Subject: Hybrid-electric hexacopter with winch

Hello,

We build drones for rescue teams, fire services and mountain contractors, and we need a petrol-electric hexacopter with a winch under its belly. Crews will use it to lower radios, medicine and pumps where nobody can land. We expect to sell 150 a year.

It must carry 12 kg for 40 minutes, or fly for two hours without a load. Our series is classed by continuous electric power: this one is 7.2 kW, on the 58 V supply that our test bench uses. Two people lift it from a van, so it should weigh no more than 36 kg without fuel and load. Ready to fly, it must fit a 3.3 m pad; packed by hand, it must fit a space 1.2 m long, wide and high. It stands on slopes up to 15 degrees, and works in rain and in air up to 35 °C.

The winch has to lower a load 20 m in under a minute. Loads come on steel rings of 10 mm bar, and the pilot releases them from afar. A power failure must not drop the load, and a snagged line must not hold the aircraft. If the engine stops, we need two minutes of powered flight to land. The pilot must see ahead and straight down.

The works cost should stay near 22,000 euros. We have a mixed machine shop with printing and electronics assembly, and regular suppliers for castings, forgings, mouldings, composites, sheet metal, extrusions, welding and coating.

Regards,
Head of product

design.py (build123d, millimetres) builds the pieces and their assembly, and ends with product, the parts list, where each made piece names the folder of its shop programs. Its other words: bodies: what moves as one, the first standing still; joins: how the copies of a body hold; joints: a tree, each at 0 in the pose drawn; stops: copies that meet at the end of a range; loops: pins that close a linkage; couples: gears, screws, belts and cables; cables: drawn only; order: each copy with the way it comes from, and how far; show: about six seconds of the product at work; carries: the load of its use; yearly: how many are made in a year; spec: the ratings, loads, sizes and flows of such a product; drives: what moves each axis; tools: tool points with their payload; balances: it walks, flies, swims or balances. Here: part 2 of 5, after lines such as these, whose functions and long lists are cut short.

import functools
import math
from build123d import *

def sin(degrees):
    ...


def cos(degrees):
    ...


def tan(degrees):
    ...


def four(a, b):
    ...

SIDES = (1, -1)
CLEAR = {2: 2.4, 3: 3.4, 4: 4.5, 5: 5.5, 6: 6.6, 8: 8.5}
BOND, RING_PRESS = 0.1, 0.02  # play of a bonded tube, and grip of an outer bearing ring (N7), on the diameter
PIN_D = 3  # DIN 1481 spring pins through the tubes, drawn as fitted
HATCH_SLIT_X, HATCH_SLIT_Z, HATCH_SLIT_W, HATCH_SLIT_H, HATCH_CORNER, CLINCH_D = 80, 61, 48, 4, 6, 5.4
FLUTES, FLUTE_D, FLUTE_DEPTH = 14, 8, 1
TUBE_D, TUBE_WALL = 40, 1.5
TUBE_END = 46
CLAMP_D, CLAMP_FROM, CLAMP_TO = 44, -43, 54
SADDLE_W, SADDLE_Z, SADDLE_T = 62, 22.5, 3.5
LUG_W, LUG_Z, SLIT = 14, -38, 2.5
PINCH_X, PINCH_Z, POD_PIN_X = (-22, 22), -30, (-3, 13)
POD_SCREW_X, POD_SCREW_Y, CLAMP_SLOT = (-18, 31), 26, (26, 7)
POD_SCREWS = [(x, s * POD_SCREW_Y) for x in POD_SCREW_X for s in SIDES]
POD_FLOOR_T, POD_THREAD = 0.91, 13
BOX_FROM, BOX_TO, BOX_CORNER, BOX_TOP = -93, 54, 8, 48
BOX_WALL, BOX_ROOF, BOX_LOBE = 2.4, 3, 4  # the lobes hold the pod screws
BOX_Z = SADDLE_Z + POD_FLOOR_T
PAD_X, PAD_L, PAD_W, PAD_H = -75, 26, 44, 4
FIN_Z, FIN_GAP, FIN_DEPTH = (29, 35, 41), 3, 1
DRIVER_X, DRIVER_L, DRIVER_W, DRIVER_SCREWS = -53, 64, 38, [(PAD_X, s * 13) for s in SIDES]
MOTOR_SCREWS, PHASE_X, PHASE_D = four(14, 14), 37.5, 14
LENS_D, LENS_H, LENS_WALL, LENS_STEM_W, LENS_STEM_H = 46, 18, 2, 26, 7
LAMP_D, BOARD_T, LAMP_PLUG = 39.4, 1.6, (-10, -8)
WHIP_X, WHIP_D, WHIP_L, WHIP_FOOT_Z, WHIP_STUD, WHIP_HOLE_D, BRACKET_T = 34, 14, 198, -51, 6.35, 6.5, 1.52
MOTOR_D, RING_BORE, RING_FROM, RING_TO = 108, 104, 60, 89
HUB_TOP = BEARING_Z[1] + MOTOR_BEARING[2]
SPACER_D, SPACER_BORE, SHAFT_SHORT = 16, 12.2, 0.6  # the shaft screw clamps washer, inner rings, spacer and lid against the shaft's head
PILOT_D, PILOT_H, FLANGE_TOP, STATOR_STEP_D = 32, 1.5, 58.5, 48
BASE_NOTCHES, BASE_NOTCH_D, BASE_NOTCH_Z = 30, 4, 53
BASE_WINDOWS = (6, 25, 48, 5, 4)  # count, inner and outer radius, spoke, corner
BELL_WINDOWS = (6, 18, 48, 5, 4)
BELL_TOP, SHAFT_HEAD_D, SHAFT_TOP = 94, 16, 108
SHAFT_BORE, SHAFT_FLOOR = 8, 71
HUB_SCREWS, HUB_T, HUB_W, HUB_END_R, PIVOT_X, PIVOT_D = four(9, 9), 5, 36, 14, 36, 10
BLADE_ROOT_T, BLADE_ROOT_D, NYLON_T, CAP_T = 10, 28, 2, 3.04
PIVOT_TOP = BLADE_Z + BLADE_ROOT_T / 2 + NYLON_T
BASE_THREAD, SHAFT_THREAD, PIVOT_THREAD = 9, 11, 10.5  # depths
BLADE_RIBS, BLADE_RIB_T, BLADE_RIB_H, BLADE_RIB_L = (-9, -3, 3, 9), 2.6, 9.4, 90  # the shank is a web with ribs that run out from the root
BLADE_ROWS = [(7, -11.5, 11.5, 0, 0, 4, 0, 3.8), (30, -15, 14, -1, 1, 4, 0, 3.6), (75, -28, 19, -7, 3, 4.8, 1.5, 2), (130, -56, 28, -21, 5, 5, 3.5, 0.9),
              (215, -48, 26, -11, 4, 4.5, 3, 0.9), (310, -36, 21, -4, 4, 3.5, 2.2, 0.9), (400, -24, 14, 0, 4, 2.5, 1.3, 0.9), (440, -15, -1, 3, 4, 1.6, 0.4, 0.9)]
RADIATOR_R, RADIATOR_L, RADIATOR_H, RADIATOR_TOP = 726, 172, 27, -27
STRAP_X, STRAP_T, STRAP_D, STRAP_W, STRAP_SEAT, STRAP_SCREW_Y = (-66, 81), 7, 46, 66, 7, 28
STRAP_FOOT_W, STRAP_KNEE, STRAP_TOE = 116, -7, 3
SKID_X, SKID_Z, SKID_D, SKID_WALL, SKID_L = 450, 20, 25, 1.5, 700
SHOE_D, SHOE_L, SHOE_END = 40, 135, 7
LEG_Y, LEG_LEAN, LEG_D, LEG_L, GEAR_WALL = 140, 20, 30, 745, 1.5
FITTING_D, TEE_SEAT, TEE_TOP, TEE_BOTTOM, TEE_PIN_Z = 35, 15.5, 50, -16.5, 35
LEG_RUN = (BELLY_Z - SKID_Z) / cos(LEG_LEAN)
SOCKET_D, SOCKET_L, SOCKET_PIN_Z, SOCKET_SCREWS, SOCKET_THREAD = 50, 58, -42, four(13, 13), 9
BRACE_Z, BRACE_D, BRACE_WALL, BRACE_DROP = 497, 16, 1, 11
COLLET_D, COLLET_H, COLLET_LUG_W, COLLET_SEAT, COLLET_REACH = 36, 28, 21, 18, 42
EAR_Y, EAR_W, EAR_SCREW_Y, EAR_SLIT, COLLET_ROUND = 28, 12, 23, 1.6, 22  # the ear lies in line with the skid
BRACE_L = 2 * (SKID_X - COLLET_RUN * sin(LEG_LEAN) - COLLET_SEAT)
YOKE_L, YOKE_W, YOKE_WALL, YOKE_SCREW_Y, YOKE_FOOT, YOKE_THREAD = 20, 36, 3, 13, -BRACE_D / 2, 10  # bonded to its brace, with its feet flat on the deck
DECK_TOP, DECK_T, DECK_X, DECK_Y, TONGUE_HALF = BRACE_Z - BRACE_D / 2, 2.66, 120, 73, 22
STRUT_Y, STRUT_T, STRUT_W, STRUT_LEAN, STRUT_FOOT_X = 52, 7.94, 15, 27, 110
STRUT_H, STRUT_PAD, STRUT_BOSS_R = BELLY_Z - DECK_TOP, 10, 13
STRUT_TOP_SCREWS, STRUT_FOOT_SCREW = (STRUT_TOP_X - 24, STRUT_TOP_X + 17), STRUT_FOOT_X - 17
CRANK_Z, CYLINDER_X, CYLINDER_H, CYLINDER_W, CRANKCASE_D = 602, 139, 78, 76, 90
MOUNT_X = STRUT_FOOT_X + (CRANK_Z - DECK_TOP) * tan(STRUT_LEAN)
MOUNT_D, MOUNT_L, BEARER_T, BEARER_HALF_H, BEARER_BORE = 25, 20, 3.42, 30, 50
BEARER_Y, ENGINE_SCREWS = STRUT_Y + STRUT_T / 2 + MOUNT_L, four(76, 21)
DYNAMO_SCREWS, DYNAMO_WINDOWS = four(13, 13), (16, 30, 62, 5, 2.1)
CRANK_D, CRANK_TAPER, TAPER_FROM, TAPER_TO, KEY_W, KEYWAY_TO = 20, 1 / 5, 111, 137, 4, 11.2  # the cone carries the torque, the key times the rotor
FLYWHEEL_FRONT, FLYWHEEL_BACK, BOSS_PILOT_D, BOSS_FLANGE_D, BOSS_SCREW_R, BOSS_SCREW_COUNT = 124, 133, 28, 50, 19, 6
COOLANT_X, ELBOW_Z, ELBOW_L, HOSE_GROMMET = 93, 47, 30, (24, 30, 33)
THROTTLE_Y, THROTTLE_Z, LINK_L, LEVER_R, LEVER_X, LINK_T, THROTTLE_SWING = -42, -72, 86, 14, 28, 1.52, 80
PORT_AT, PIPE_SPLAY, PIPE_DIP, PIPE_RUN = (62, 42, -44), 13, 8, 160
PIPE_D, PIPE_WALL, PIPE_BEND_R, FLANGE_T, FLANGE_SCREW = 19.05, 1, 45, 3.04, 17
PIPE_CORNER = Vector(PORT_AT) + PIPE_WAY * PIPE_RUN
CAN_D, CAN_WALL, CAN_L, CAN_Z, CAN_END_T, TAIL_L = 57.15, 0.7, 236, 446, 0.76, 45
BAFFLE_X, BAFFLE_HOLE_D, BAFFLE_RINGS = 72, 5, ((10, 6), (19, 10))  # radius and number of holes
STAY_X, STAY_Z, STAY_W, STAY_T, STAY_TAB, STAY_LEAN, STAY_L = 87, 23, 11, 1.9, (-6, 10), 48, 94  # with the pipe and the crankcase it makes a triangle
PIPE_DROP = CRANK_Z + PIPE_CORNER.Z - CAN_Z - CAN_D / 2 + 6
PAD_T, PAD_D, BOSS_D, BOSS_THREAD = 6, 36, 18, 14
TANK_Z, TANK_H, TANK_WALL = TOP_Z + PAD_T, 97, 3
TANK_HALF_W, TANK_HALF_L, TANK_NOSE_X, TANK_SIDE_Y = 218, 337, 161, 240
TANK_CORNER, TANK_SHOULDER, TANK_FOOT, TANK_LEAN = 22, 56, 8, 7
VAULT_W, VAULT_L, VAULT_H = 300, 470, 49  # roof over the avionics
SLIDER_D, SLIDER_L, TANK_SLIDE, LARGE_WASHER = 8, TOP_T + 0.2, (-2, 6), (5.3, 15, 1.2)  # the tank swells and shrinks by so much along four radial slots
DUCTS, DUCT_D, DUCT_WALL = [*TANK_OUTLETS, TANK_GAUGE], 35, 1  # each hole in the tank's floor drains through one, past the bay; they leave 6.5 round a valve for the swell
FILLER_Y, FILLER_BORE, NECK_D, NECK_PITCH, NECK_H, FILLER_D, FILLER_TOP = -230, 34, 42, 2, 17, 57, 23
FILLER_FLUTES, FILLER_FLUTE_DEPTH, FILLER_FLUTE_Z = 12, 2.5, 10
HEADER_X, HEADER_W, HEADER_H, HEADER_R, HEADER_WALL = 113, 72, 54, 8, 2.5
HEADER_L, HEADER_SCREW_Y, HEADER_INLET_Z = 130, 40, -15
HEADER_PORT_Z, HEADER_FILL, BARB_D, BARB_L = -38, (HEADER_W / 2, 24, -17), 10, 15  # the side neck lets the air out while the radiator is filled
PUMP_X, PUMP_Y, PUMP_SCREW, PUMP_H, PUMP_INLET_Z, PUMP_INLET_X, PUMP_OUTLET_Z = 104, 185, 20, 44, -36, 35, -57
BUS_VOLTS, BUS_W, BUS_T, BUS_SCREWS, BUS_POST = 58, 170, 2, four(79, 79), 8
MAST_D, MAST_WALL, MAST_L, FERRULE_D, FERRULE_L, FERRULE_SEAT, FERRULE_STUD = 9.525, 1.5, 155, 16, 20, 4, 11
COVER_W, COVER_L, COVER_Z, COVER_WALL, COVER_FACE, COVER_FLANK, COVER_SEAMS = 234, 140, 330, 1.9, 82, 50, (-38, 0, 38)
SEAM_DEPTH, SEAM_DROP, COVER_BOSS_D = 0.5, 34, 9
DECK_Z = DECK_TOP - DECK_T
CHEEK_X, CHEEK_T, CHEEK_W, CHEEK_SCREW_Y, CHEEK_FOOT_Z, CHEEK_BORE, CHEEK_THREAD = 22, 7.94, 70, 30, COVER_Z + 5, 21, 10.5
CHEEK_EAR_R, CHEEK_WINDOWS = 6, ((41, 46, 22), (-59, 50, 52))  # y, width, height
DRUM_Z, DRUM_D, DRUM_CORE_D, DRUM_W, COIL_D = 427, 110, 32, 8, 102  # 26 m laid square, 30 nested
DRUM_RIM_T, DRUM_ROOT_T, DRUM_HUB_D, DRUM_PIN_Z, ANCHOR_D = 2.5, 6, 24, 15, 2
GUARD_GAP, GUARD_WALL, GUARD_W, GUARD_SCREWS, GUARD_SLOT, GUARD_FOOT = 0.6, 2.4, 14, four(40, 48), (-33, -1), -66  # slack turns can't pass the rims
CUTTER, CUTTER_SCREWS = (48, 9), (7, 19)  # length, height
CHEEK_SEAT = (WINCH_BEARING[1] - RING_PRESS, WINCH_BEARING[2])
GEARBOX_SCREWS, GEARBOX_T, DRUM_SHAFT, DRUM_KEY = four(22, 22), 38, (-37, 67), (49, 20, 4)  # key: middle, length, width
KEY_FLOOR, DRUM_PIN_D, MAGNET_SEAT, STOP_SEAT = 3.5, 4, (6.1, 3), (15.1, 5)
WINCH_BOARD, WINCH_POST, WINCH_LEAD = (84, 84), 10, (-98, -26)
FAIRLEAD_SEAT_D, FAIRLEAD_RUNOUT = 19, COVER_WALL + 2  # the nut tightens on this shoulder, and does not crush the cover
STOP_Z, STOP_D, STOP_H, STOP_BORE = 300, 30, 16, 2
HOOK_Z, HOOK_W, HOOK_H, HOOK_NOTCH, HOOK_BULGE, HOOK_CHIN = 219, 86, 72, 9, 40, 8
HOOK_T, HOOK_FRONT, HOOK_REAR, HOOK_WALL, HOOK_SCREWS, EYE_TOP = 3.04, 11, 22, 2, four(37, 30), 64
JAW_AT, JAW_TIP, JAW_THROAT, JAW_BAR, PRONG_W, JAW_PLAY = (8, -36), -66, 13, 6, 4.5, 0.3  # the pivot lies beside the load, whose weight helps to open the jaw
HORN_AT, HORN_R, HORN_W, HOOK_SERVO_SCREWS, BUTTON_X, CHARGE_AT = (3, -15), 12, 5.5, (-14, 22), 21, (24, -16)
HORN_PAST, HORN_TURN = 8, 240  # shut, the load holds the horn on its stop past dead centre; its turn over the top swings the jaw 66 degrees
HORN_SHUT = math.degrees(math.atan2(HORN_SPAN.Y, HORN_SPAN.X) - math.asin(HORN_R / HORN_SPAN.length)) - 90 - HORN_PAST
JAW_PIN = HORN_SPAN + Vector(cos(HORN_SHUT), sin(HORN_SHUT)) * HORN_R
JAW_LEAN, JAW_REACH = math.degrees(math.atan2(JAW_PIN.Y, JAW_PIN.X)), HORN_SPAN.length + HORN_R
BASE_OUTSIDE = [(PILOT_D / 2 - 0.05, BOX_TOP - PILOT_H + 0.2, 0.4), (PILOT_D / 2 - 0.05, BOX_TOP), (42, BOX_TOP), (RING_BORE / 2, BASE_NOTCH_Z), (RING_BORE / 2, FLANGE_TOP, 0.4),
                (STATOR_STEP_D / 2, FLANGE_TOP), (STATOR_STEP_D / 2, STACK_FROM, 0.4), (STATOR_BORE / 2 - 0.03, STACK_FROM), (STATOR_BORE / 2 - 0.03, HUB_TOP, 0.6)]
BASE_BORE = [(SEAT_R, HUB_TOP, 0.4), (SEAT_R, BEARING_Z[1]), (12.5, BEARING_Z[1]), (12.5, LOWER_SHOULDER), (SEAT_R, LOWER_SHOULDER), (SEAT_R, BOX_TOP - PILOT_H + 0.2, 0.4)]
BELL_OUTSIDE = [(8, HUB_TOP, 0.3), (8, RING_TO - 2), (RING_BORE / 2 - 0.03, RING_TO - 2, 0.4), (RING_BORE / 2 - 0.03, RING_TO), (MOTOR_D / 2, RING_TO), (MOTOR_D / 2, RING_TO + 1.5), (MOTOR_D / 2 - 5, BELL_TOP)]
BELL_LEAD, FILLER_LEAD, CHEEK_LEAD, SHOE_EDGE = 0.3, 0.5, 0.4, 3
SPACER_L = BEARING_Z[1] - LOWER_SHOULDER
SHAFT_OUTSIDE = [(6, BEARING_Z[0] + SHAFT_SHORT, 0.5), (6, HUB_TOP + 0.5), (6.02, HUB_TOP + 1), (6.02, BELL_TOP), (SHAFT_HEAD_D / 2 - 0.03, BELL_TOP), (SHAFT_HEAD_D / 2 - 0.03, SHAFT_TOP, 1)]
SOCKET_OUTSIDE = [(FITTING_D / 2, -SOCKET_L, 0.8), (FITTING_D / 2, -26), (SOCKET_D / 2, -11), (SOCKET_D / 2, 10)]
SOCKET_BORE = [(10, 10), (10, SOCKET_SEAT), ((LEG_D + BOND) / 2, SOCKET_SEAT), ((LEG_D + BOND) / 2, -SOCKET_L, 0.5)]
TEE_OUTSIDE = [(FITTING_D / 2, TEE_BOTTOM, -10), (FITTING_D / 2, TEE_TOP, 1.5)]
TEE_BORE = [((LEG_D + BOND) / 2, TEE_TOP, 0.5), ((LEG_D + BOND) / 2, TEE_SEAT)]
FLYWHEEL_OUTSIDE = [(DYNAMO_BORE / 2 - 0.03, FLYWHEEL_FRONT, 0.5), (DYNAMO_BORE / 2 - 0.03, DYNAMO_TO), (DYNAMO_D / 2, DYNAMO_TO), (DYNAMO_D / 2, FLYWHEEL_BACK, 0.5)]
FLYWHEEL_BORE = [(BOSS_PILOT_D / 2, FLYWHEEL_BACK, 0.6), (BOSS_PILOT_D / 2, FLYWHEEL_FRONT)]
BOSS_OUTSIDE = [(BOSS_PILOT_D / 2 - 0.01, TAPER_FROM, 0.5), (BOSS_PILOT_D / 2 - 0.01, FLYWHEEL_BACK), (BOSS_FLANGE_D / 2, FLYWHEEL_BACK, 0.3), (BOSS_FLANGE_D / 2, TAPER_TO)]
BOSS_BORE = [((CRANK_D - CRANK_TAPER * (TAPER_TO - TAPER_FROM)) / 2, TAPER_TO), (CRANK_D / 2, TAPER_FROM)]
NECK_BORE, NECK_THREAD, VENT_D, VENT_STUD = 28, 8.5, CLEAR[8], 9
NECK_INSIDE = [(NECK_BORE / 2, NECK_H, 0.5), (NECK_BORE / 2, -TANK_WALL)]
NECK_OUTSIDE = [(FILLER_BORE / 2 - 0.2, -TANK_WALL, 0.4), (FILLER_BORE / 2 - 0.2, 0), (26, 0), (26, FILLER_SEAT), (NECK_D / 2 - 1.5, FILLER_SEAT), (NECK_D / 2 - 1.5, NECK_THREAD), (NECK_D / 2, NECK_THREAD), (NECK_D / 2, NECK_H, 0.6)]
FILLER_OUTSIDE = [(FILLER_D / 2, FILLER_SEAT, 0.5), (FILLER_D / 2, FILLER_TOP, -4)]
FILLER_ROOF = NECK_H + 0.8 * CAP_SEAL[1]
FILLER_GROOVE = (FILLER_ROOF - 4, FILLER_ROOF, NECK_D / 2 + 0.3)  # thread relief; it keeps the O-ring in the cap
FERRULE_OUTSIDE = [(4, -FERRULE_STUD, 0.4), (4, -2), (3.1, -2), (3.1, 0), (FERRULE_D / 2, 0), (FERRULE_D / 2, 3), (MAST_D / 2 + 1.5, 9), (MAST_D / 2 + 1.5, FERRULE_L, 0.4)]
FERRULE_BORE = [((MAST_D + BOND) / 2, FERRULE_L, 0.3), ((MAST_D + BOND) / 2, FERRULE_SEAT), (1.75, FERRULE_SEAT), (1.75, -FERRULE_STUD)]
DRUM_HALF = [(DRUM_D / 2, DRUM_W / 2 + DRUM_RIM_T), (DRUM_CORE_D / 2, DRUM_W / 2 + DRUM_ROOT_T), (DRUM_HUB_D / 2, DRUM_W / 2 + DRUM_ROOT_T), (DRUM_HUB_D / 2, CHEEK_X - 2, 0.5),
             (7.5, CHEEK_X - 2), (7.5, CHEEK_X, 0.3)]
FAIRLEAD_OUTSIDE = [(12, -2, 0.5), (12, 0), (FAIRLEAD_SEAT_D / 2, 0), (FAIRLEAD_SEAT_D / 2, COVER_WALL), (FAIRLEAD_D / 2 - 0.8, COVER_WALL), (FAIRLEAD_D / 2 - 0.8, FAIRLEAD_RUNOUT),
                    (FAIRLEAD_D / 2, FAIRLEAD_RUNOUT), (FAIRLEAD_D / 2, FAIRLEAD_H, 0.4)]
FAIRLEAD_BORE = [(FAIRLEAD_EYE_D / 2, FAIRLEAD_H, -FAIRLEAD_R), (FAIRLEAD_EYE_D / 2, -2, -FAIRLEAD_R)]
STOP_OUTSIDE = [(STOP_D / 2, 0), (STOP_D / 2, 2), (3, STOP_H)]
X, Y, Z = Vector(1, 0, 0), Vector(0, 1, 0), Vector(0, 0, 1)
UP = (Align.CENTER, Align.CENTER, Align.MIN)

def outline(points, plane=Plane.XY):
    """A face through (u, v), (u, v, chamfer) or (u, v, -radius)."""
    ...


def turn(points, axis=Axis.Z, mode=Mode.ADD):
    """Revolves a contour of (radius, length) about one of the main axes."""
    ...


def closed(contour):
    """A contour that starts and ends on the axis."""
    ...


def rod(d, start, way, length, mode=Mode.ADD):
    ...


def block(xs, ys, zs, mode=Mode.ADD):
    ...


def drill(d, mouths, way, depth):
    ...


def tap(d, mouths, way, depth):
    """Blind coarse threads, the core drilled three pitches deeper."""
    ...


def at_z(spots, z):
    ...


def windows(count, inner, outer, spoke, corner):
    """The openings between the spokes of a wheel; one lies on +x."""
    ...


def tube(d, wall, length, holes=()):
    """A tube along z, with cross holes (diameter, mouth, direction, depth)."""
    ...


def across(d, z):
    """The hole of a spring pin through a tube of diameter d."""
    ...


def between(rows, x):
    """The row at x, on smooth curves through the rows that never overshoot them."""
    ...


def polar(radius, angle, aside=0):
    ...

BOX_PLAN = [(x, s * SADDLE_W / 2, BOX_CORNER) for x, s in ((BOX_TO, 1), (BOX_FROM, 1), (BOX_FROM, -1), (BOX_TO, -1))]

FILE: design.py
def make_controller_box():
    wide, narrow, (inner, outer) = SADDLE_W / 2 - BOX_WALL, POD_SCREW_Y - BOX_LOBE, POD_SCREW_X
    half = [(BOX_TO - BOX_WALL, narrow, -6), (outer - 3, narrow, -3), (outer - 9, wide, -6), (inner + 9, wide, -6), (inner + 3, narrow, -3),
            (inner - 3, narrow, -3), (inner - 9, wide, -6), (BOX_FROM + BOX_WALL, wide, -11)]
    with BuildPart() as part:
        extrude(outline(BOX_PLAN, Plane.XY.offset(BOX_Z)), BOX_TOP - BOX_Z)
        with BuildSketch(Plane.XY.offset(BOX_TOP)):
            with Locations((PAD_X, 0)):
                RectangleRounded(PAD_L, PAD_W, 5)
        extrude(amount=PAD_H)
        extrude(outline(half + [(x, -y, r) for x, y, r in half[::-1]], Plane.XY.offset(BOX_Z)), BOX_TOP - BOX_ROOF - BOX_Z, mode=Mode.SUBTRACT)
        for z in FIN_Z:
            for s in SIDES:
                block((BOX_FROM, BOX_TO), (s * SADDLE_W / 2, s * (SADDLE_W / 2 - FIN_DEPTH)), (z, z + FIN_GAP), Mode.SUBTRACT)
        drill(PILOT_D, [(0, 0, BOX_TOP)], -Z, PILOT_H)
        drill(CLEAR[4], at_z(MOTOR_SCREWS, BOX_TOP), -Z, BOX_ROOF)
        drill(PHASE_D, [(PHASE_X, 0, BOX_TOP)], -Z, BOX_ROOF)
        drill(CLEAR[3], at_z(DRIVER_SCREWS, BOX_TOP + PAD_H), -Z, BOX_ROOF + PAD_H)
        tap(4, at_z(POD_SCREWS, BOX_Z), Z, POD_THREAD)
    return part.part


def lens_solids():
    """The lens as a solid, and the room in it; z runs outward from the clamp's end, and the stem points to +x."""
    spigot, seat = (TUBE_D - BOND) / 2, TUBE_END + BOARD_T + 0.1 - CLAMP_TO
    bore, stem = spigot - 1.7, -LUG_Z
    with BuildPart() as outer:
        turn([(0, seat), (spigot - 0.1, seat, 0.4), (spigot, 0), (LENS_D / 2, 0), (LENS_D / 2 - 1.5, LENS_H, -16), (0, LENS_H)])
        with BuildSketch():
            with Locations((stem / 2, 0)):
                RectangleRounded(stem, LENS_STEM_W, 5)
        extrude(amount=LENS_STEM_H, taper=1)
    with BuildPart() as room:
        turn([(0, seat), (bore + 0.1, seat), (bore - 0.3, LENS_H - LENS_WALL - 0.5, -12), (0, LENS_H - LENS_WALL - 0.5)])
        with BuildSketch():
            with Locations(((stem - LENS_WALL + LENS_D / 2 - 1) / 2, 0)):
                RectangleRounded(stem - LENS_WALL - LENS_D / 2 + 1, LENS_STEM_W - 2 * LENS_WALL, 3)
        extrude(amount=LENS_STEM_H - LENS_WALL, taper=1)
    return outer.part, room.part


def make_lens():
    outer, room = lens_solids()
    with BuildPart() as part:
        add(outer)
        add(room, mode=Mode.SUBTRACT)
    return part.part


def make_lamp_board():
    with BuildPart() as part:
        Cylinder(LAMP_D / 2, BOARD_T, align=UP)
    return part.part


WHIP_BRACKET = (PINCH_X[1] - 6, WHIP_X + 8, PINCH_Z + 6, 8)  # from and to along the arm, top of the leg, tip of the foot


def make_antenna_bracket():
    start, end, top, tip = WHIP_BRACKET
    back, t = -LUG_W / 2 - BRACKET_T, BRACKET_T
    with BuildPart() as part:
        section = [(back, WHIP_FOOT_Z - t, -2 * t), (tip, WHIP_FOOT_Z - t), (tip, WHIP_FOOT_Z), (back + t, WHIP_FOOT_Z, -t), (back + t, top), (back, top)]
        extrude(outline(section, Plane.YZ.offset(start)), end - start)
        drill(CLEAR[4], [(PINCH_X[1], back, PINCH_Z)], Y, t)
        drill(WHIP_HOLE_D, [(WHIP_X, 0, WHIP_FOOT_Z)], -Z, t)  # 1/4-36 stud
    return part.part


def radiator_strap_outline():
    half = [(STRAP_FOOT_W / 2, RADIATOR_TOP), (STRAP_FOOT_W / 2, RADIATOR_TOP + STRAP_TOE, -2), (STRAP_W / 2, STRAP_KNEE, -6), (STRAP_W / 2, STRAP_SEAT, -2)]
    with BuildSketch() as profile:
        add(outline(half + [(-p[0], *p[1:]) for p in half[::-1]]))
        Circle(STRAP_D / 2)
        fillet(profile.vertices().filter_by(lambda v: abs(Vector(v).length - STRAP_D / 2) < 1e-3 and abs(v.Y - STRAP_SEAT) < 1e-3), 2.1)
    return profile.sketch


def make_radiator_strap():
    with BuildPart() as part:
        with BuildSketch():
            add(radiator_strap_outline())
            Circle(TUBE_D / 2, mode=Mode.SUBTRACT)
            with Locations((STRAP_W / 2, 0)):
                Rectangle(STRAP_W, SLIT, mode=Mode.SUBTRACT)
        extrude(amount=STRAP_T)
        drill(CLEAR[3], [(s * STRAP_SCREW_Y, STRAP_SEAT, STRAP_T / 2) for s in SIDES], -Y, STRAP_SEAT - RADIATOR_TOP)
    return part.part


# ---------------------------------------------------------------- motor and propeller
def make_motor_base():
    with BuildPart() as part:
        turn(BASE_OUTSIDE + BASE_BORE)
        extrude(Plane.XY.offset(BOX_TOP) * windows(*BASE_WINDOWS), FLANGE_TOP - BOX_TOP, dir=Z, mode=Mode.SUBTRACT)
        drill(BASE_NOTCH_D, [(*polar(RING_BORE / 2, 360 * (k + 0.5) / BASE_NOTCHES), FLANGE_TOP) for k in range(BASE_NOTCHES)], -Z, FLANGE_TOP - BOX_TOP)
        tap(4, at_z(MOTOR_SCREWS, BOX_TOP), Z, BASE_THREAD)
    return part.part


def make_bell_lid():
    with BuildPart() as part:
        turn([*BELL_OUTSIDE, (6, BELL_TOP, BELL_LEAD), (6, HUB_TOP)])
        extrude(Plane.XY.offset(HUB_TOP) * windows(*BELL_WINDOWS), BELL_TOP - HUB_TOP, dir=Z, mode=Mode.SUBTRACT)
        drill(4, at_z(HUB_SCREWS, BELL_TOP), -Z, BELL_TOP - HUB_TOP)
    return part.part


def make_motor_shaft():
    with BuildPart() as part:
        turn(closed(SHAFT_OUTSIDE))
        drill(SHAFT_BORE, [(0, 0, SHAFT_TOP)], -Z, SHAFT_TOP - SHAFT_FLOOR)
        tap(5, [(0, 0, SHAFT_OUTSIDE[0][1])], Z, SHAFT_THREAD)
    return part.part


def make_bearing_spacer():
    return tube(SPACER_D, (SPACER_D - SPACER_BORE) / 2, SPACER_L)


def make_prop_hub():
    with BuildPart() as part:
        with BuildSketch() as plan:
            SlotCenterToCenter(2 * PIVOT_X, 2 * HUB_END_R)
            RectangleRounded(HUB_W, HUB_W, 5)
            fillet(plan.vertices().filter_by(lambda v: abs(abs(v.Y) - HUB_END_R) < 1e-3 and abs(v.X) < HUB_W / 2), 3.5)
        extrude(amount=HUB_T)
        for s in SIDES:
            rod(PIVOT_D, (s * PIVOT_X, 0, HUB_T), Z, PIVOT_TOP - BELL_TOP - HUB_T)
        chamfer(part.edges().group_by(Axis.Z)[-1], 0.3)
        drill(SHAFT_HEAD_D, [(0, 0, 0)], Z, HUB_T)
        drill(CLEAR[4], at_z(HUB_SCREWS, 0), Z, HUB_T)
        tap(5, [(s * PIVOT_X, 0, PIVOT_TOP - BELL_TOP) for s in SIDES], -Z, PIVOT_THREAD)
    return part.part


def make_hub_cap():
    with BuildPart() as part:
        with BuildSketch():
            SlotCenterToCenter(2 * PIVOT_X, 2 * HUB_END_R - 4)
            with Locations([(s * PIVOT_X, 0) for s in SIDES]):
                Circle(CLEAR[5] / 2, mode=Mode.SUBTRACT)
            SlotOverall(40, 10, mode=Mode.SUBTRACT)
        extrude(amount=CAP_T)
    return part.part


def blade_curve(row, side):
    """The upper (1), middle (0) or lower (-1) line of the aerofoil, from the trailing to the leading edge."""
    x, y0, y1, z0, z1, thick, camber, land = row
    return [Vector(x, y0 + (y1 - y0) * t, z0 + (z1 - z0) * t + camber * bow + side * (land + (thick - land) * swell) / 2)
            for t, bow, swell in ((0, 0, 0), (0.4, 1.33, 0.95), (0.93, 1.33, 1.7), (1, 0, 0))]


def blade_stations(count=30):
    first, last = BLADE_ROWS[0][0], BLADE_ROWS[-1][0]
    return [between(BLADE_ROWS, first + (last - first) * k / (count - 1)) for k in range(count)]


def make_left_blade():
    """For a rotor that turns anticlockwise seen from above."""
    sections = []
    for row in blade_stations():
        upper, lower = blade_curve(row, 1), blade_curve(row, -1)
        sections.append(Wire([Edge.make_bezier(*upper), Edge.make_line(upper[-1], lower[-1]), Edge.make_bezier(*lower[::-1]), Edge.make_line(lower[0], upper[0])]))
    half, outer, bore = BLADE_ROOT_T / 2, BLADE_ROOT_D / 2, PIVOT_D / 2 + 0.1
    middle = Edge.make_bezier(*blade_curve(between(BLADE_ROWS, BLADE_RIB_L), 0))
    with BuildPart() as part:
        add(Solid.make_loft(sections))
        for y in BLADE_RIBS:
            start, z = math.sqrt((outer - 1.5) ** 2 - y ** 2), middle.closest_points(Edge.make_line((BLADE_RIB_L, y, -20), (BLADE_RIB_L, y, 20)))[0].Z
            rib = [(start, BLADE_RIB_H / 2), (outer + 4, BLADE_RIB_H / 2), (BLADE_RIB_L, z + 1.5), (BLADE_RIB_L, z - 1.5), (outer + 4, -BLADE_RIB_H / 2), (start, -BLADE_RIB_H / 2)]
            extrude(outline(rib, Plane.XZ.offset(-y)), BLADE_RIB_T / 2, both=True)
        turn([(bore, 0), (bore + 0.05, half), (outer - 0.1, half), (outer, 0), (outer - 0.1, -half), (bore + 0.05, -half)])
        extrude(outline([(0.5 - outer, 0), (0.56 - outer, half), (-outer, half), (-outer, -half), (0.56 - outer, -half)], Plane.XZ), outer, both=True, mode=Mode.SUBTRACT)  # land of the gate
        for s in SIDES:  # the root is cored out from both sides
            turn([(bore + 2.8, s * half), (bore + 3, s * 1.5), (outer - 3.2, s * 1.5), (outer - 3, s * half)], mode=Mode.SUBTRACT)
    return part.part


def make_right_blade():
    with BuildPart() as part:
        add(make_left_blade().mirror(Plane.XZ))
    return part.part


# ---------------------------------------------------------------- landing gear
SOCKET_FACE = Plane((0, 0, 0), x_dir=(cos(LEG_LEAN), 0, -sin(LEG_LEAN)), z_dir=(sin(LEG_LEAN), 0, cos(LEG_LEAN)))  # level, in a leg's coordinates


def make_leg_socket():
    with BuildPart() as part:
        turn(SOCKET_OUTSIDE + SOCKET_BORE)
        split(bisect_by=SOCKET_FACE, keep=Keep.BOTTOM)
        tap(4, [SOCKET_FACE.from_local_coords(spot) for spot in SOCKET_SCREWS], -SOCKET_FACE.z_dir, SOCKET_THREAD)
        drill(PIN_D, [(0, FITTING_D / 2, SOCKET_PIN_Z)], -Y, FITTING_D)
    return part.part


LEG = (LEG_D, GEAR_WALL, LEG_L, [across(LEG_D, TEE_PIN_Z - TEE_SEAT), across(LEG_D, LEG_RUN + SOCKET_PIN_Z - TEE_SEAT)])
SKID = (SKID_D, SKID_WALL, SKID_L, [across(SKID_D, SKID_L / 2 + s * LEG_Y) for s in SIDES])
BRACE = (BRACE_D, BRACE_WALL, BRACE_L, [])
MAST = (MAST_D, MAST_WALL, MAST_L, [])


def make_leg():
    return tube(*LEG)


def make_skid():
    return tube(*SKID)


def make_brace():
    return tube(*BRACE)


def make_mast():
    return tube(*MAST)


def make_skid_tee():
    with BuildPart() as part:
        turn([(0, TEE_BOTTOM), *TEE_OUTSIDE, *TEE_BORE, (0, TEE_SEAT)])
        drill(SKID_D + BOND, [(0, FITTING_D / 2, 0)], -Y, FITTING_D)
        drill(PIN_D, [(0, FITTING_D / 2, TEE_PIN_Z)], -Y, FITTING_D)
        drill(PIN_D, [(FITTING_D / 2, 0, 0)], -X, FITTING_D)
    return part.part


def make_skid_shoe():
    with BuildPart() as part:
        turn([(0, SHOE_L), (SHOE_D / 2, SHOE_L, -5), (SHOE_D / 2, 0, -SHOE_EDGE), ((SKID_D + BOND) / 2, 0, 1), ((SKID_D + BOND) / 2, SHOE_L - SHOE_END), (0, SHOE_L - SHOE_END)])
    return part.part


BRACE_END = Plane(SOCKET_FACE.from_local_coords((-COLLET_REACH, 0, -BRACE_DROP)), x_dir=Y, z_dir=-SOCKET_FACE.x_dir)  # the lug's end, looking along the brace


def collet_outline():
    with BuildSketch() as section:
        Circle(COLLET_D / 2)
        with Locations((-25, 0)):
            Rectangle(50, COLLET_LUG_W)
        with Locations((0, EAR_Y / 2)):
            RectangleRounded(EAR_W, EAR_Y, 1.5)
        fillet(section.vertices().filter_by(lambda v: abs(Vector(v).length - COLLET_D / 2) < 1e-3 and abs(v.Y) > 1), 4.2)
    return section.sketch


def make_brace_clamp():
    with BuildPart() as part:
        with BuildSketch():
            add(collet_outline())
            Circle(LEG_D / 2, mode=Mode.SUBTRACT)
            with Locations((0, EAR_Y)):
                Rectangle(EAR_SLIT, 2 * EAR_Y, mode=Mode.SUBTRACT)
        extrude(amount=COLLET_H / 2, both=True)
        split(bisect_by=BRACE_END, keep=Keep.BOTTOM)
        with BuildSketch(BRACE_END):
            with Locations((0, 15)):
                Rectangle(COLLET_LUG_W + 2, 30)
            Circle(COLLET_LUG_W / 2, mode=Mode.SUBTRACT)
        extrude(amount=-COLLET_ROUND, mode=Mode.SUBTRACT)
        drill(BRACE_D + BOND, [BRACE_END.origin], -BRACE_END.z_dir, COLLET_REACH - COLLET_SEAT)
        drill(CLEAR[3], [(0, EAR_SCREW_Y, 0)], X, EAR_W / 2)
        drill(3, [(0, EAR_SCREW_Y, 0)], -X, EAR_W / 2)
    return part.part


def make_brace_yoke():
    """The brace runs along z; the deck lies toward -y."""
    r, half, foot = BRACE_D / 2, YOKE_W / 2, YOKE_FOOT
    with BuildPart() as part:
        with BuildSketch():
            add(outline([(half, foot), (half, r + YOKE_WALL, -5), (-half, r + YOKE_WALL, -5), (-half, foot)]))
            with Locations((0, -r)):
                SlotCenterToCenter(2 * r, BRACE_D + BOND, rotation=90, mode=Mode.SUBTRACT)
        extrude(amount=YOKE_L)
        tap(4, [(s * YOKE_SCREW_Y, foot, YOKE_L / 2) for s in SIDES], Y, YOKE_THREAD)
    return part.part


# ---------------------------------------------------------------- cradle, generator and exhaust
def make_strut():
    """Drawn flat: x from the middle of the aircraft, y up from the deck."""
    half = STRUT_W / 2 / cos(STRUT_LEAN)

    def edge(y, s):
        return STRUT_FOOT_X + y * tan(STRUT_LEAN) + s * half

    under, inner, outer, toe = STRUT_H - STRUT_PAD, STRUT_TOP_SCREWS[0] - 6, STRUT_TOP_SCREWS[1] + 6, STRUT_FOOT_SCREW - 6
    boss = Vector(MOUNT_X, CRANK_Z - DECK_TOP)
    with BuildPart() as part:
        with BuildSketch() as profile:
            add(outline([(toe, 0), (edge(0, 1), 0), (edge(under, 1), under, -4.5), (outer, under, -2), (outer, STRUT_H), (inner, STRUT_H), (inner, under, -2),
                         (edge(under, -1), under, -4.5), (edge(STRUT_PAD, -1), STRUT_PAD, -4.5), (toe, STRUT_PAD, -2)]))
            with Locations(boss):
                Circle(STRUT_BOSS_R)
            fillet(profile.vertices().filter_by(lambda v: abs((Vector(v) - boss).length - STRUT_BOSS_R) < 1e-3 and abs(v.Y - boss.Y) > 1e-3), 6)
        extrude(amount=STRUT_T / 2, both=True)
        drill(6, [boss + Z * STRUT_T], -Z, 2 * STRUT_T)
        drill(4, [(x, STRUT_H, 0) for x in STRUT_TOP_SCREWS], -Y, STRUT_PAD + 2)
        drill(4, [(STRUT_FOOT_SCREW, 0, 0)], Y, STRUT_PAD)
    return part.part


def make_bearer():
    with BuildPart() as part:
        with BuildSketch():
            half = [(MOUNT_X + 13, 12, -11), (90, BEARER_HALF_H, -20), (-90, BEARER_HALF_H, -20), (-MOUNT_X - 13, 12, -11)]
            add(outline(half + [(x, -y, r) for x, y, r in half[::-1]]))
            for d, spots in ((BEARER_BORE, [(0, 0)]), (CLEAR[5], ENGINE_SCREWS), (CLEAR[6], [(s * MOUNT_X, 0) for s in SIDES]),
                             (HOSE_GROMMET[1], [(s * x, 0) for s in SIDES for x in (50, PUMP_X)]), (20, [(s * 138, 0) for s in SIDES]), (CLINCH_D, [(s * STAY_X, -STAY_Z) for s in SIDES])):
                with Locations(spots):
                    Circle(d / 2, mode=Mode.SUBTRACT)
        extrude(amount=BEARER_T)
    return part.part


BOSS_SCREWS = [polar(BOSS_SCREW_R, 360 * (k + 0.5) / BOSS_SCREW_COUNT) for k in range(BOSS_SCREW_COUNT)]


def make_flywheel():
    with BuildPart() as part:
        turn(FLYWHEEL_OUTSIDE + FLYWHEEL_BORE)
        extrude(Plane.XY.offset(FLYWHEEL_FRONT) * windows(*DYNAMO_WINDOWS), FLYWHEEL_BACK - FLYWHEEL_FRONT, dir=Z, mode=Mode.SUBTRACT)
        drill(5, at_z(BOSS_SCREWS, FLYWHEEL_BACK), -Z, FLYWHEEL_BACK - FLYWHEEL_FRONT)
    return part.part


def make_flywheel_boss():
    """Drawn onto the crank's cone with 25 kN, it holds about 115 N m, and its six screws 85."""
    with BuildPart() as part:
        turn(BOSS_OUTSIDE + BOSS_BORE)
        block((0, KEYWAY_TO), (-KEY_W / 2, KEY_W / 2), (TAPER_FROM, TAPER_TO), Mode.SUBTRACT)
        drill(CLEAR[5], at_z(BOSS_SCREWS, TAPER_TO), -Z, TAPER_TO - FLYWHEEL_BACK)
    return part.part


def make_throttle_link():
    with BuildPart() as part:
        with BuildSketch():
            SlotCenterToCenter(LINK_L, 9)
            with Locations([(s * LINK_L / 2, 0) for s in SIDES]):
                Circle(2.15, mode=Mode.SUBTRACT)
        extrude(amount=LINK_T)
    return part.part


PIPE_TURN = 90 - PIPE_DIP
PIPE_LEGS = (PIPE_RUN - PIPE_BEND_R * tan(PIPE_TURN / 2), PIPE_DROP - PIPE_BEND_R * tan(PIPE_TURN / 2))


def make_exhaust_pipe():
    """It leaves the flange along z and bends toward x."""
    with BuildPart() as part:
        with BuildLine(Plane.XZ):
            first = Line((0, 0), (0, PIPE_LEGS[0]))
            bend = JernArc(first @ 1, first % 1, PIPE_BEND_R, -PIPE_TURN)
            PolarLine(bend @ 1, PIPE_LEGS[1], direction=bend % 1)
        with BuildSketch():
            Circle(PIPE_D / 2)
            Circle(PIPE_D / 2 - PIPE_WALL, mode=Mode.SUBTRACT)
        sweep()
    return part.part


def make_exhaust_flange():
    with BuildPart() as part:
        with BuildSketch():
            SlotOverall(2 * FLANGE_SCREW + 14, 27, rotation=90)
            Circle(PIPE_D / 2 + 0.1, mode=Mode.SUBTRACT)
            with Locations([(0, s * FLANGE_SCREW) for s in SIDES]):
                Circle(CLEAR[4] / 2, mode=Mode.SUBTRACT)
        extrude(amount=FLANGE_T)
    return part.part


CAN = (CAN_D, CAN_WALL, CAN_L, [*((PIPE_D, (-CAN_D / 2, 0, CAN_L / 2 + s * PIPE_CORNER.X), X, 10) for s in SIDES), (PIPE_D, (0, CAN_D / 2, CAN_L / 2), -Y, 10)])
TAIL = (PIPE_D, PIPE_WALL, TAIL_L, [])


def make_silencer_can():
    return tube(*CAN)


def make_tail_pipe():
    return tube(*TAIL)

def make_silencer_end():
    with BuildPart() as part:
        Cylinder(CAN_D / 2, CAN_END_T, align=UP)
    return part.part


def make_silencer_baffle():
    with BuildPart() as part:
        with BuildSketch():
            Circle(CAN_D / 2 - CAN_WALL - 0.05)
            for radius, count in BAFFLE_RINGS:
                with PolarLocations(radius, count):
                    Circle(BAFFLE_HOLE_D / 2, mode=Mode.SUBTRACT)
        extrude(amount=CAN_END_T)
    return part.part


def make_exhaust_stay():
    """About its screw; the tab lies on z = 0, and the leg leaves it toward +y."""
    (top, knee), t = STAY_TAB, STAY_T
    foot, inner_foot = ((knee + y, z) for y, z in (polar(STAY_L, STAY_LEAN), polar(STAY_L, STAY_LEAN, t)))
    with BuildPart() as part:
        section = [(top, 0), (knee, 0, -2 * t), foot, inner_foot, (knee - t * tan(STAY_LEAN / 2), t, -t), (top, t)]
        extrude(outline(section, Plane.YZ), STAY_W / 2, both=True)
        drill(CLEAR[4], [(0, 0, 0)], Z, t)
    return part.part


# ---------------------------------------------------------------- tanks and masts
def tank_plan(inset, z, corner):
    """The tank's eight-sided outline at height z, drawn in by inset."""
    facet = math.degrees(math.atan2(TANK_HALF_L - TANK_SIDE_Y, TANK_HALF_W - TANK_NOSE_X))
    nose, side = (TANK_NOSE_X - inset * tan(facet / 2), TANK_HALF_L - inset), (TANK_HALF_W - inset, TANK_SIDE_Y - inset * tan(45 - facet / 2))
    half = [side, nose, (-nose[0], nose[1]), (-side[0], side[1])]
    return outline([(s * x, s * y, -corner) for s in SIDES for x, y in half], Plane.XY.offset(z))


@functools.cache
def tank_body(wall=0):
    """The tank as a solid or, with its wall, the room in it."""
    foot, shoulder, rise = TANK_FOOT - wall, TANK_SHOULDER - wall, TANK_H - TANK_SHOULDER
    middle = TANK_FOOT + (rise - TANK_FOOT) * tan(TANK_LEAN) + TANK_SHOULDER * cos(TANK_LEAN) - TANK_FOOT * cos(TANK_LEAN)
    lower = [(TANK_FOOT - foot * sin(a), TANK_FOOT - foot * cos(a)) for a in (0, 22.5, 45, 67.5, 90)]
    upper = [(middle - shoulder * cos(a), rise + shoulder * sin(a)) for a in (TANK_LEAN + (90 - TANK_LEAN) * k / 8 for k in range(9))]
    with BuildPart() as vault:
        with BuildSketch(Plane.XY.offset(-10)):
            RectangleRounded(VAULT_W + 2 * wall, VAULT_L + 2 * wall, 30 + wall)
        extrude(amount=VAULT_H + 10 + wall, taper=3)
        fillet(vault.edges().group_by(Axis.Z)[-1], 10 + wall)
    with BuildPart() as body:
        for rows in (lower, [lower[-1], upper[0]], upper):
            loft([tank_plan(inset, z, TANK_CORNER - wall) for inset, z in rows])
        add(vault.part, mode=Mode.SUBTRACT)
        fillet(body.faces().filter_by(Plane.XY).sort_by(Axis.Z)[0].inner_wires()[0].edges(), foot)
    return body.part


TANK_HOLES = [(FILLER_BORE, (0, FILLER_Y, TANK_H), -Z), *((BARB_D, spot, Z) for spot in at_z(DUCTS, 0))]


def make_tank():
    with BuildPart() as part:
        add(tank_body())
        add(tank_body(TANK_WALL), mode=Mode.SUBTRACT)
        for d, mouth, way in TANK_HOLES:
            drill(d, [mouth], way, 2 * TANK_WALL)
    return part.part


def make_filler_neck():
    with BuildPart() as part:
        turn(NECK_OUTSIDE + NECK_INSIDE)
    return part.part


FILLER_GRIPS = [polar((FILLER_D + FLUTE_D) / 2 - FILLER_FLUTE_DEPTH, 360 * (k + 0.5) / FILLER_FLUTES) for k in range(FILLER_FLUTES)]


def make_filler_cap():
    start, end, groove = FILLER_GROOVE
    with BuildPart() as part:
        turn([*FILLER_OUTSIDE, (VENT_D / 2, FILLER_TOP), (VENT_D / 2, FILLER_ROOF), (groove, end), (groove, start), (NECK_D / 2, start), (NECK_D / 2, FILLER_OUTSIDE[0][1], FILLER_LEAD)])
        drill(FLUTE_D, at_z(FILLER_GRIPS, FILLER_FLUTE_Z), Z, FILLER_TOP - FILLER_FLUTE_Z)
    return part.part


def header_body(wall=0):
    with BuildPart() as body:
        with Locations((0, 0, -HEADER_H / 2)):
            Box(HEADER_W - 2 * wall, HEADER_L - 2 * wall, HEADER_H - 2 * wall)
        fillet(body.edges(), HEADER_R - wall)
    return body.part


HEADER_PORTS = [((COOLANT_X - HEADER_X, HEADER_L / 2, HEADER_INLET_Z), -Y), ((HEADER_W / 2, 0, HEADER_PORT_Z), -X)]  # from the cylinder, to the radiator
HEADER_TANK_HOLES = [(BARB_D, mouth, way) for mouth, way in (*(((0, s * HEADER_SCREW_Y, 0), -Z) for s in SIDES), *HEADER_PORTS, (HEADER_FILL, -X))]


def make_header_tank():
    outer, room = header_body(), header_body(HEADER_WALL)
    with BuildPart() as part:
        add(outer)
        add(room, mode=Mode.SUBTRACT)
        for d, mouth, way in HEADER_TANK_HOLES:
            drill(d, [mouth], way, 2 * HEADER_WALL)
    return part.part


def make_left_header_tank():
    with BuildPart() as part:
        add(make_header_tank().mirror(Plane.YZ))
    return part.part


def make_mast_ferrule():
    with BuildPart() as part:
        turn(FERRULE_OUTSIDE + FERRULE_BORE)
    return part.part


def make_bus_board():
    with BuildPart() as part:
        with BuildSketch():
            RectangleRounded(BUS_W, BUS_W, 5)
        extrude(amount=BUS_T)
        drill(3.2, at_z(BUS_SCREWS, 0), Z, BUS_T)
    return part.part


# ---------------------------------------------------------------- winch and hook
CHEEK_HOLES = four(CHEEK_X + CHEEK_T / 2, CHEEK_SCREW_Y)
DECK_HOLES = four(STRUT_FOOT_SCREW, STRUT_Y)
YOKE_HOLES = [(0, side * LEG_Y + s * YOKE_SCREW_Y) for side in SIDES for s in SIDES]


def make_deck():
    reach = LEG_Y + YOKE_W / 2 + 3
    quarter = [(DECK_X, COVER_FLANK + 6, -6), (COVER_FACE + 4, DECK_Y, -6), (TONGUE_HALF + 14, DECK_Y, -20), (TONGUE_HALF - 6, reach, -6)]
    half = quarter + [(-x, y, r) for x, y, r in quarter[::-1]]
    with BuildPart() as part:
        extrude(outline([(s * x, s * y, r) for s in SIDES for x, y, r in half]), DECK_T)
        drill(CLEAR[4], at_z(CHEEK_HOLES + DECK_HOLES + YOKE_HOLES, 0), Z, DECK_T)
        drill(12.2, [(*WINCH_LEAD, 0)], Z, DECK_T)  # M12 gland
    return part.part


def make_cheek():
    """Drawn flat about the bearing, whose seat opens toward +z; y is up."""
    seat, width = CHEEK_SEAT
    top, foot, half = DECK_Z - DRUM_Z, CHEEK_FOOT_Z - DRUM_Z, CHEEK_W / 2
    with BuildPart() as part:
        with BuildSketch():
            add(outline([(half, top, -3), (-half, top, -3), (-half, foot, -3), (half, foot, -3)]))
            with Locations([(0, y) for _, y in GUARD_SCREWS[1:3]]):
                SlotCenterToCenter(2 * GUARD_SCREWS[0][0], 2 * CHEEK_EAR_R)
            for y, across_window, height in CHEEK_WINDOWS:
                with Locations((0, y)):
                    RectangleRounded(across_window, height, 8, mode=Mode.SUBTRACT)
        extrude(amount=-CHEEK_T)
        turn([(0, 0), (seat / 2 + CHEEK_LEAD, 0), (seat / 2, -CHEEK_LEAD), (seat / 2, -width), (CHEEK_BORE / 2, -width), (CHEEK_BORE / 2, -CHEEK_T), (0, -CHEEK_T)], mode=Mode.SUBTRACT)
        drill(CLEAR[4], at_z(GEARBOX_SCREWS, 0), -Z, CHEEK_T)
        drill(CLEAR[3], at_z(GUARD_SCREWS, 0), -Z, CHEEK_T)
        tap(4, [(s * CHEEK_SCREW_Y, top, -CHEEK_T / 2) for s in SIDES], -Y, CHEEK_THREAD)
        tap(4, [(s * CHEEK_SCREW_Y, foot, -CHEEK_T / 2) for s in SIDES], Y, CHEEK_THREAD)
    return part.part


ANCHOR_R = DRUM_CORE_D / 2 + ANCHOR_D


def make_drum():
    half = [(DRUM_CORE_D / 2, DRUM_W / 2), (DRUM_D / 2, DRUM_W / 2), *DRUM_HALF, (6, CHEEK_X)]
    with BuildPart() as part:
        turn(half + [(p[0], -p[1], *p[2:]) for p in half[::-1]])
        drill(ANCHOR_D, [(ANCHOR_R, 0, CHEEK_X)], -Z, CHEEK_X)
        drill(DRUM_PIN_D, [(0, DRUM_HUB_D / 2, DRUM_PIN_Z)], -Y, DRUM_HUB_D)
    return part.part


def make_line_guard():
    """A shroud round the drum's rims, on four pillars from the far cheek; y is up. Its foot carries the cutter."""
    inner, half = DRUM_D / 2 + GUARD_GAP, GUARD_W / 2
    with BuildPart() as part:
        with BuildSketch():
            Circle(inner + GUARD_WALL)
            with Locations(GUARD_SCREWS):
                Circle(5.5)
            with Locations((sum(CUTTER_SCREWS) / 2, GUARD_FOOT + 10)):
                RectangleRounded(CUTTER_SCREWS[1] - CUTTER_SCREWS[0] + 10, 20, 1)
            Circle(inner, mode=Mode.SUBTRACT)
        extrude(amount=half, both=True)
        for spot in at_z(GUARD_SCREWS, -CHEEK_X):
            rod(9, spot, Z, CHEEK_X)
        block(GUARD_SLOT, (GUARD_FOOT, 0), (-DRUM_W / 2, DRUM_W / 2), Mode.SUBTRACT)
        drill(2.4, at_z(GUARD_SCREWS, -CHEEK_X), Z, 10)
        drill(2.4, [(x, GUARD_FOOT, 0) for x in CUTTER_SCREWS], Y, 8.5)
    return part.part


DRUM_SHAFT_OUTSIDE = [(5.99, DRUM_SHAFT[0], 0.5), (5.99, DRUM_SHAFT[1], 0.5)]


def make_drum_shaft():
    middle, length, width = DRUM_KEY
    with BuildPart() as part:
        turn(closed(DRUM_SHAFT_OUTSIDE))
        with BuildSketch(Plane.YZ.offset(KEY_FLOOR)):
            with Locations((0, middle)):
                SlotOverall(length, width, rotation=90)  # DIN 6885
        extrude(amount=5, mode=Mode.SUBTRACT)
        drill(DRUM_PIN_D, [(0, 6, DRUM_PIN_Z)], -Y, 12)
        drill(MAGNET_SEAT[0], [(0, 0, DRUM_SHAFT[0])], Z, MAGNET_SEAT[1])  # encoder magnet
    return part.part


def make_winch_board():
    with BuildPart() as part:
        with BuildSketch():
            RectangleRounded(*WINCH_BOARD, 4)
        extrude(amount=BOARD_T)
        drill(4.3, at_z(GEARBOX_SCREWS, 0), Z, BOARD_T)
    return part.part


COVER_H = DECK_Z - COVER_Z - 0.3


def cover_body(wall=0):
    """The cover as a solid or, with its wall, the room in it."""
    half = [(COVER_W / 2, COVER_FLANK, -14), (COVER_FACE, COVER_L / 2, -14), (-COVER_FACE, COVER_L / 2, -14), (-COVER_W / 2, COVER_FLANK, -14)]
    rim = outline([(s * x, s * y, r) for s in SIDES for x, y, r in half], Plane.XY.offset(COVER_H))
    with BuildPart() as body:
        extrude(Face(rim.outer_wire().offset_2d(-wall)) if wall else rim, COVER_H - wall, dir=-Z)
        chamfer(body.edges().group_by(Axis.Z)[0], 2.5 - wall / 2)
    return body.part


def make_winch_cover():
    outer, room, seam_top = cover_body(), cover_body(COVER_WALL), COVER_H - SEAM_DROP
    root = COVER_L / 2 - SEAM_DEPTH
    with BuildPart() as part:
        add(outer)
        add(room, mode=Mode.SUBTRACT)
        for x, y in CHEEK_HOLES:
            rod(COVER_BOSS_D, (x, y, 1), Z, CHEEK_FOOT_Z - COVER_Z - 1)
        fillet(part.edges().filter_by(GeomType.CIRCLE).filter_by(lambda e: abs(e.radius - COVER_BOSS_D / 2) < 1e-3).group_by(Axis.Z)[0], 1)
        drill(CLEAR[4], at_z(CHEEK_HOLES, 0), Z, 10)
        drill(FAIRLEAD_SEAT_D + 0.3, [(0, 0, 0)], Z, COVER_WALL)
        for x in COVER_SEAMS:
            for s in SIDES:
                notch = outline([(x, s * root), (x - 3, s * (root + 3)), (x + 3, s * (root + 3))])
                extrude(notch, seam_top, dir=Z, mode=Mode.SUBTRACT)
        for s in SIDES:
            notch = outline([(s * root, seam_top), (s * (root + 3), seam_top - 3), (s * (root + 3), seam_top + 3)], Plane.YZ)
            extrude(notch, COVER_FACE, both=True, mode=Mode.SUBTRACT)
    return part.part


def make_fairlead():
    with BuildPart() as part:
        turn(FAIRLEAD_OUTSIDE + FAIRLEAD_BORE)
    return part.part


def make_line_stop():
    """It rests on a knot in the line; its magnet trips the reed switch in the cover."""
    with BuildPart() as part:
        turn(closed(STOP_OUTSIDE))
        drill(STOP_BORE, [(0, 0, 0)], Z, STOP_H)
        drill(STOP_SEAT[0], [(0, 0, 0)], Z, STOP_SEAT[1])  # ring magnet for the limit switch
    return part.part


def hook_outline(inset=0):
    """The hook block seen from the front, with a notch for the hand in each side."""
    with BuildSketch() as block_face:
        RectangleRounded(HOOK_W - 2 * inset, HOOK_H - 2 * inset, 4 - inset)
        with Locations([(s * HOOK_W / 2, -3) for s in SIDES]):
            Circle(HOOK_NOTCH + inset, mode=Mode.SUBTRACT)
    return block_face.sketch


def horn_window():
    """The room that the horn sweeps; the edge where it starts is its stop."""
    gap = 360 - HORN_TURN - 5
    apex = Vector(polar(HORN_W / 2 / sin(gap / 2), HORN_SHUT - gap / 2))
    with BuildSketch() as window:
        Circle(HORN_R + HORN_W / 2 + 0.6)
        add(outline([(apex.X, apex.Y, -1), *(tuple(apex + Vector(polar(4 * HORN_R, a)))[:2] for a in (HORN_SHUT, HORN_SHUT - gap))]), mode=Mode.SUBTRACT)
    return Pos(*HORN_AT) * window.sketch


HOOK_SERVO_HOLES = [(HORN_AT[0], HORN_AT[1] + y) for y in HOOK_SERVO_SCREWS]


def make_hook_spine():
    """It carries the load from the eye to the jaw's pivot. Drawn flat, y up."""
    inner, outer = -JAW_THROAT / 2, -JAW_THROAT / 2 - PRONG_W
    with BuildPart() as part:
        with BuildSketch():
            add(hook_outline())
            with Locations((0, EYE_TOP - 20)):
                SlotOverall(40, 15, rotation=90)
            with Locations((0, EYE_TOP - 13)):
                SlotOverall(18, 7, rotation=90, mode=Mode.SUBTRACT)
            chin = -HOOK_H / 2 - HOOK_CHIN
            add(outline([(15, -30), (-15, -30), (-15, chin + 2), (outer, chin - 2, -3), (outer, JAW_TIP, -3), (inner, JAW_TIP, -0.8), (inner, chin, -2), (15, chin, -4)]))
            add(horn_window(), mode=Mode.SUBTRACT)
            with Locations((0, 20)):
                RectangleRounded(20, 12, 3, mode=Mode.SUBTRACT)
        extrude(amount=HOOK_T)
        drill(CLEAR[3], at_z(HOOK_SCREWS, 0), Z, HOOK_T)
        drill(4, at_z([JAW_AT], 0), Z, HOOK_T)
        drill(2, at_z(HOOK_SERVO_HOLES, 0), Z, HOOK_T)
    return part.part


def make_hook_jaw():
    """About its pivot, shut: the lip lies level and passes the spine's prong."""
    shank, tip, sole = JAW_THROAT / 2 - JAW_AT[0], 0.5 - JAW_THROAT / 2 - PRONG_W - JAW_AT[0], JAW_TIP - JAW_AT[1]
    with BuildPart() as part:
        with BuildSketch():
            Circle(6)
            add(outline([(shank, 0), (shank, sole + JAW_BAR, -2), (tip, sole + JAW_BAR, -1), (tip, sole, -3), (shank + JAW_BAR, sole, -7), (shank + JAW_BAR, 0)]))
            with Locations(polar(JAW_REACH / 2, JAW_LEAN)):
                SlotCenterToCenter(JAW_REACH, 10, rotation=JAW_LEAN)
            with Locations(polar((JAW_REACH + JAW_PIN.length) / 2, JAW_LEAN)):
                SlotCenterToCenter(JAW_REACH - JAW_PIN.length + 1, 3.3, rotation=JAW_LEAN, mode=Mode.SUBTRACT)
            Circle(2.65, mode=Mode.SUBTRACT)
        extrude(amount=HOOK_T)
    return part.part


def hook_shell(depth):
    """One half of the case, open at z = 0, with the upright bulge of its middle."""
    def body(wall):
        with BuildPart() as solid:
            extrude(hook_outline(wall), depth - wall)
            with BuildSketch(Plane.XZ.offset(wall - HOOK_H / 2)):
                with Locations((0, depth + 7 - HOOK_BULGE / 2)):
                    Circle(HOOK_BULGE / 2 - wall)
                Rectangle(HOOK_W, HOOK_W, align=(Align.CENTER, Align.MAX), mode=Mode.SUBTRACT)
            extrude(amount=HOOK_H + HOOK_CHIN - 2 * wall)
        return solid.part

    outer, room = body(0), body(HOOK_WALL)
    with BuildPart() as part:
        add(outer)
        add(room, mode=Mode.SUBTRACT)
        for spot in at_z(HOOK_SCREWS, 0):
            rod(9, spot, Z, depth - 1)
    return part.part


def make_hook_front():
    shell = hook_shell(HOOK_FRONT)
    with BuildPart() as part:
        add(shell)
        block((0, 26), (-HOOK_H / 2 - HOOK_CHIN, JAW_AT[1] + 5), (0, HOOK_T + 3 * JAW_PLAY), Mode.SUBTRACT)  # the jaw swings here
        drill(2.4, at_z(HOOK_SCREWS, 0), Z, HOOK_FRONT - 1.5)
    return part.part


def make_hook_rear():
    shell = hook_shell(HOOK_REAR)
    with BuildPart() as part:
        add(shell)
        drill(CLEAR[3], at_z(HOOK_SCREWS, 0), Z, HOOK_REAR)
        drill(6.2, at_z(HOOK_SCREWS, HOOK_REAR), -Z, HOOK_REAR - 8)
        drill(12.2, [(-BUTTON_X, HOOK_H / 2, HOOK_REAR / 2 - 1)], -Y, HOOK_WALL)
        drill(8.2, at_z([CHARGE_AT], HOOK_REAR), -Z, HOOK_WALL)
    return part.part


# ---------------------------------------------------------------- standard parts
CAP_HEADS = {2: 3.8, 3: 5.5, 4: 7, 5: 8.5, 6: 10}


def screw(name):
    """By its standard's name; the origin is under the head, and the shank points to -z."""
    standard, size = name.split()
    d, length = (float(v) for v in size.lstrip("M").split("x"))
    shank = [(d / 2, -length, 0.12 * d), (d / 2, 0)]
    contour = {"ISO4762": [*shank, (CAP_HEADS.get(d, 0) / 2, 0), (CAP_HEADS.get(d, 0) / 2, d, 0.1 * d)],
               "ISO7380": [*shank, (0.95 * d, 0), (0.95 * d, 0.08 * d), (0.86 * d, 0.22 * d), (0.39 * d, 0.55 * d)],
               "TAPPING": [(0.1 * d, -length), (d / 2, 0.8 * d - length), (d / 2, 0), (0.95 * d, 0), (0.95 * d, 0.48 * d), (0.62 * d, 0.83 * d)]}[standard]
    with BuildPart() as part:
        turn(closed(contour))
        with BuildSketch(Plane.XY.offset(contour[-1][1])):
            RegularPolygon((0.38 if standard == "ISO4762" else 0.3) * d, 6, major_radius=False)
        extrude(amount=-0.4 * d, mode=Mode.SUBTRACT)
    return part.part


def ring(bore, outside, height):
    with BuildPart() as part:
        Cylinder(outside / 2, height, align=UP)
        drill(bore, [(0, 0, 0)], Z, height)
    return part.part


def hexagon(bore, flats, height):
    with BuildPart() as part:
        with BuildSketch():
            RegularPolygon(flats / 2, 6, major_radius=False)
            Circle(bore / 2, mode=Mode.SUBTRACT)
        extrude(amount=height)
    return part.part


def turned(contour):
    with BuildPart() as part:
        turn(contour)
    return part.part


def bearing_rings(bore, outside, width):
    race = bore + 0.32 * (outside - bore)
    return ring(bore, race, width), ring(race + 0.6, outside, width)


def spring_pin(d, length):
    return turned([(d / 2, -length / 2, 0.2), (d / 2, length / 2, 0.2), (0.3 * d, length / 2), (0.3 * d, -length / 2)])


def shoulder_screw(shoulder, d=4):
    """ISO 7379 pattern, 4 mm shoulder on M3 or 5 mm on M4; the origin is at the shoulder's foot."""
    r = d / 2
    with BuildPart() as part:
        turn(closed([(r - 0.5, -3, 0.3), (r - 0.5, 0), (r, 0), (r, shoulder), (r + 1.5, shoulder), (r + 1.5, shoulder + 3, 0.3)]))
        with BuildSketch(Plane.XY.offset(shoulder + 3)):
            RegularPolygon(d / 4, 6, major_radius=False)
        extrude(amount=-2, mode=Mode.SUBTRACT)
    return part.part


def make_disc_spring():
    """DIN 2093 B 20, free; its rim lies on z = 0."""
    return turned([(10, 0), (10, 0.8), (5.1, 1.35), (5.1, 0.55)])


def make_clinch_nut():
    return turned([(2, -0.9), (2.7, -0.9), (2.7, 0), (3.95, 0), (3.95, 2), (2, 2)])


def make_tank_boss():
    """Welded onto the unbroken floor at z = 0; the end of its brass insert slides in the top plate."""
    end = -PAD_T - SLIDER_L
    return turned([(2.5, end), (SLIDER_D / 2, end, 0.3), (SLIDER_D / 2, -PAD_T), (BOSS_D / 2, -PAD_T), (BOSS_D / 2, 0), (2.5, 0)])


def make_header_boss():
    """Closed at its inner end, so that nothing leaks; its flange is welded to the wall at z = 0."""
    floor = BOSS_THREAD - PAD_T
    return turned([(2.5, -PAD_T), (BOSS_D / 2, -PAD_T), (BOSS_D / 2, 0), (BARB_D / 2, 0), (BARB_D / 2, floor + 2, 0.5), (0, floor + 2), (0, floor), (2.5, floor)])


def make_coolant_barb():
    r = BARB_D / 2
    return turned([(r, -5, 0.4), (r, 0), (7, 0), (7, 3), (r - 0.5, 3), (r - 0.5, 10), (r + 0.2, 10), (r - 0.7, BARB_L), (r - 1.5, BARB_L), (r - 1.5, -5)])
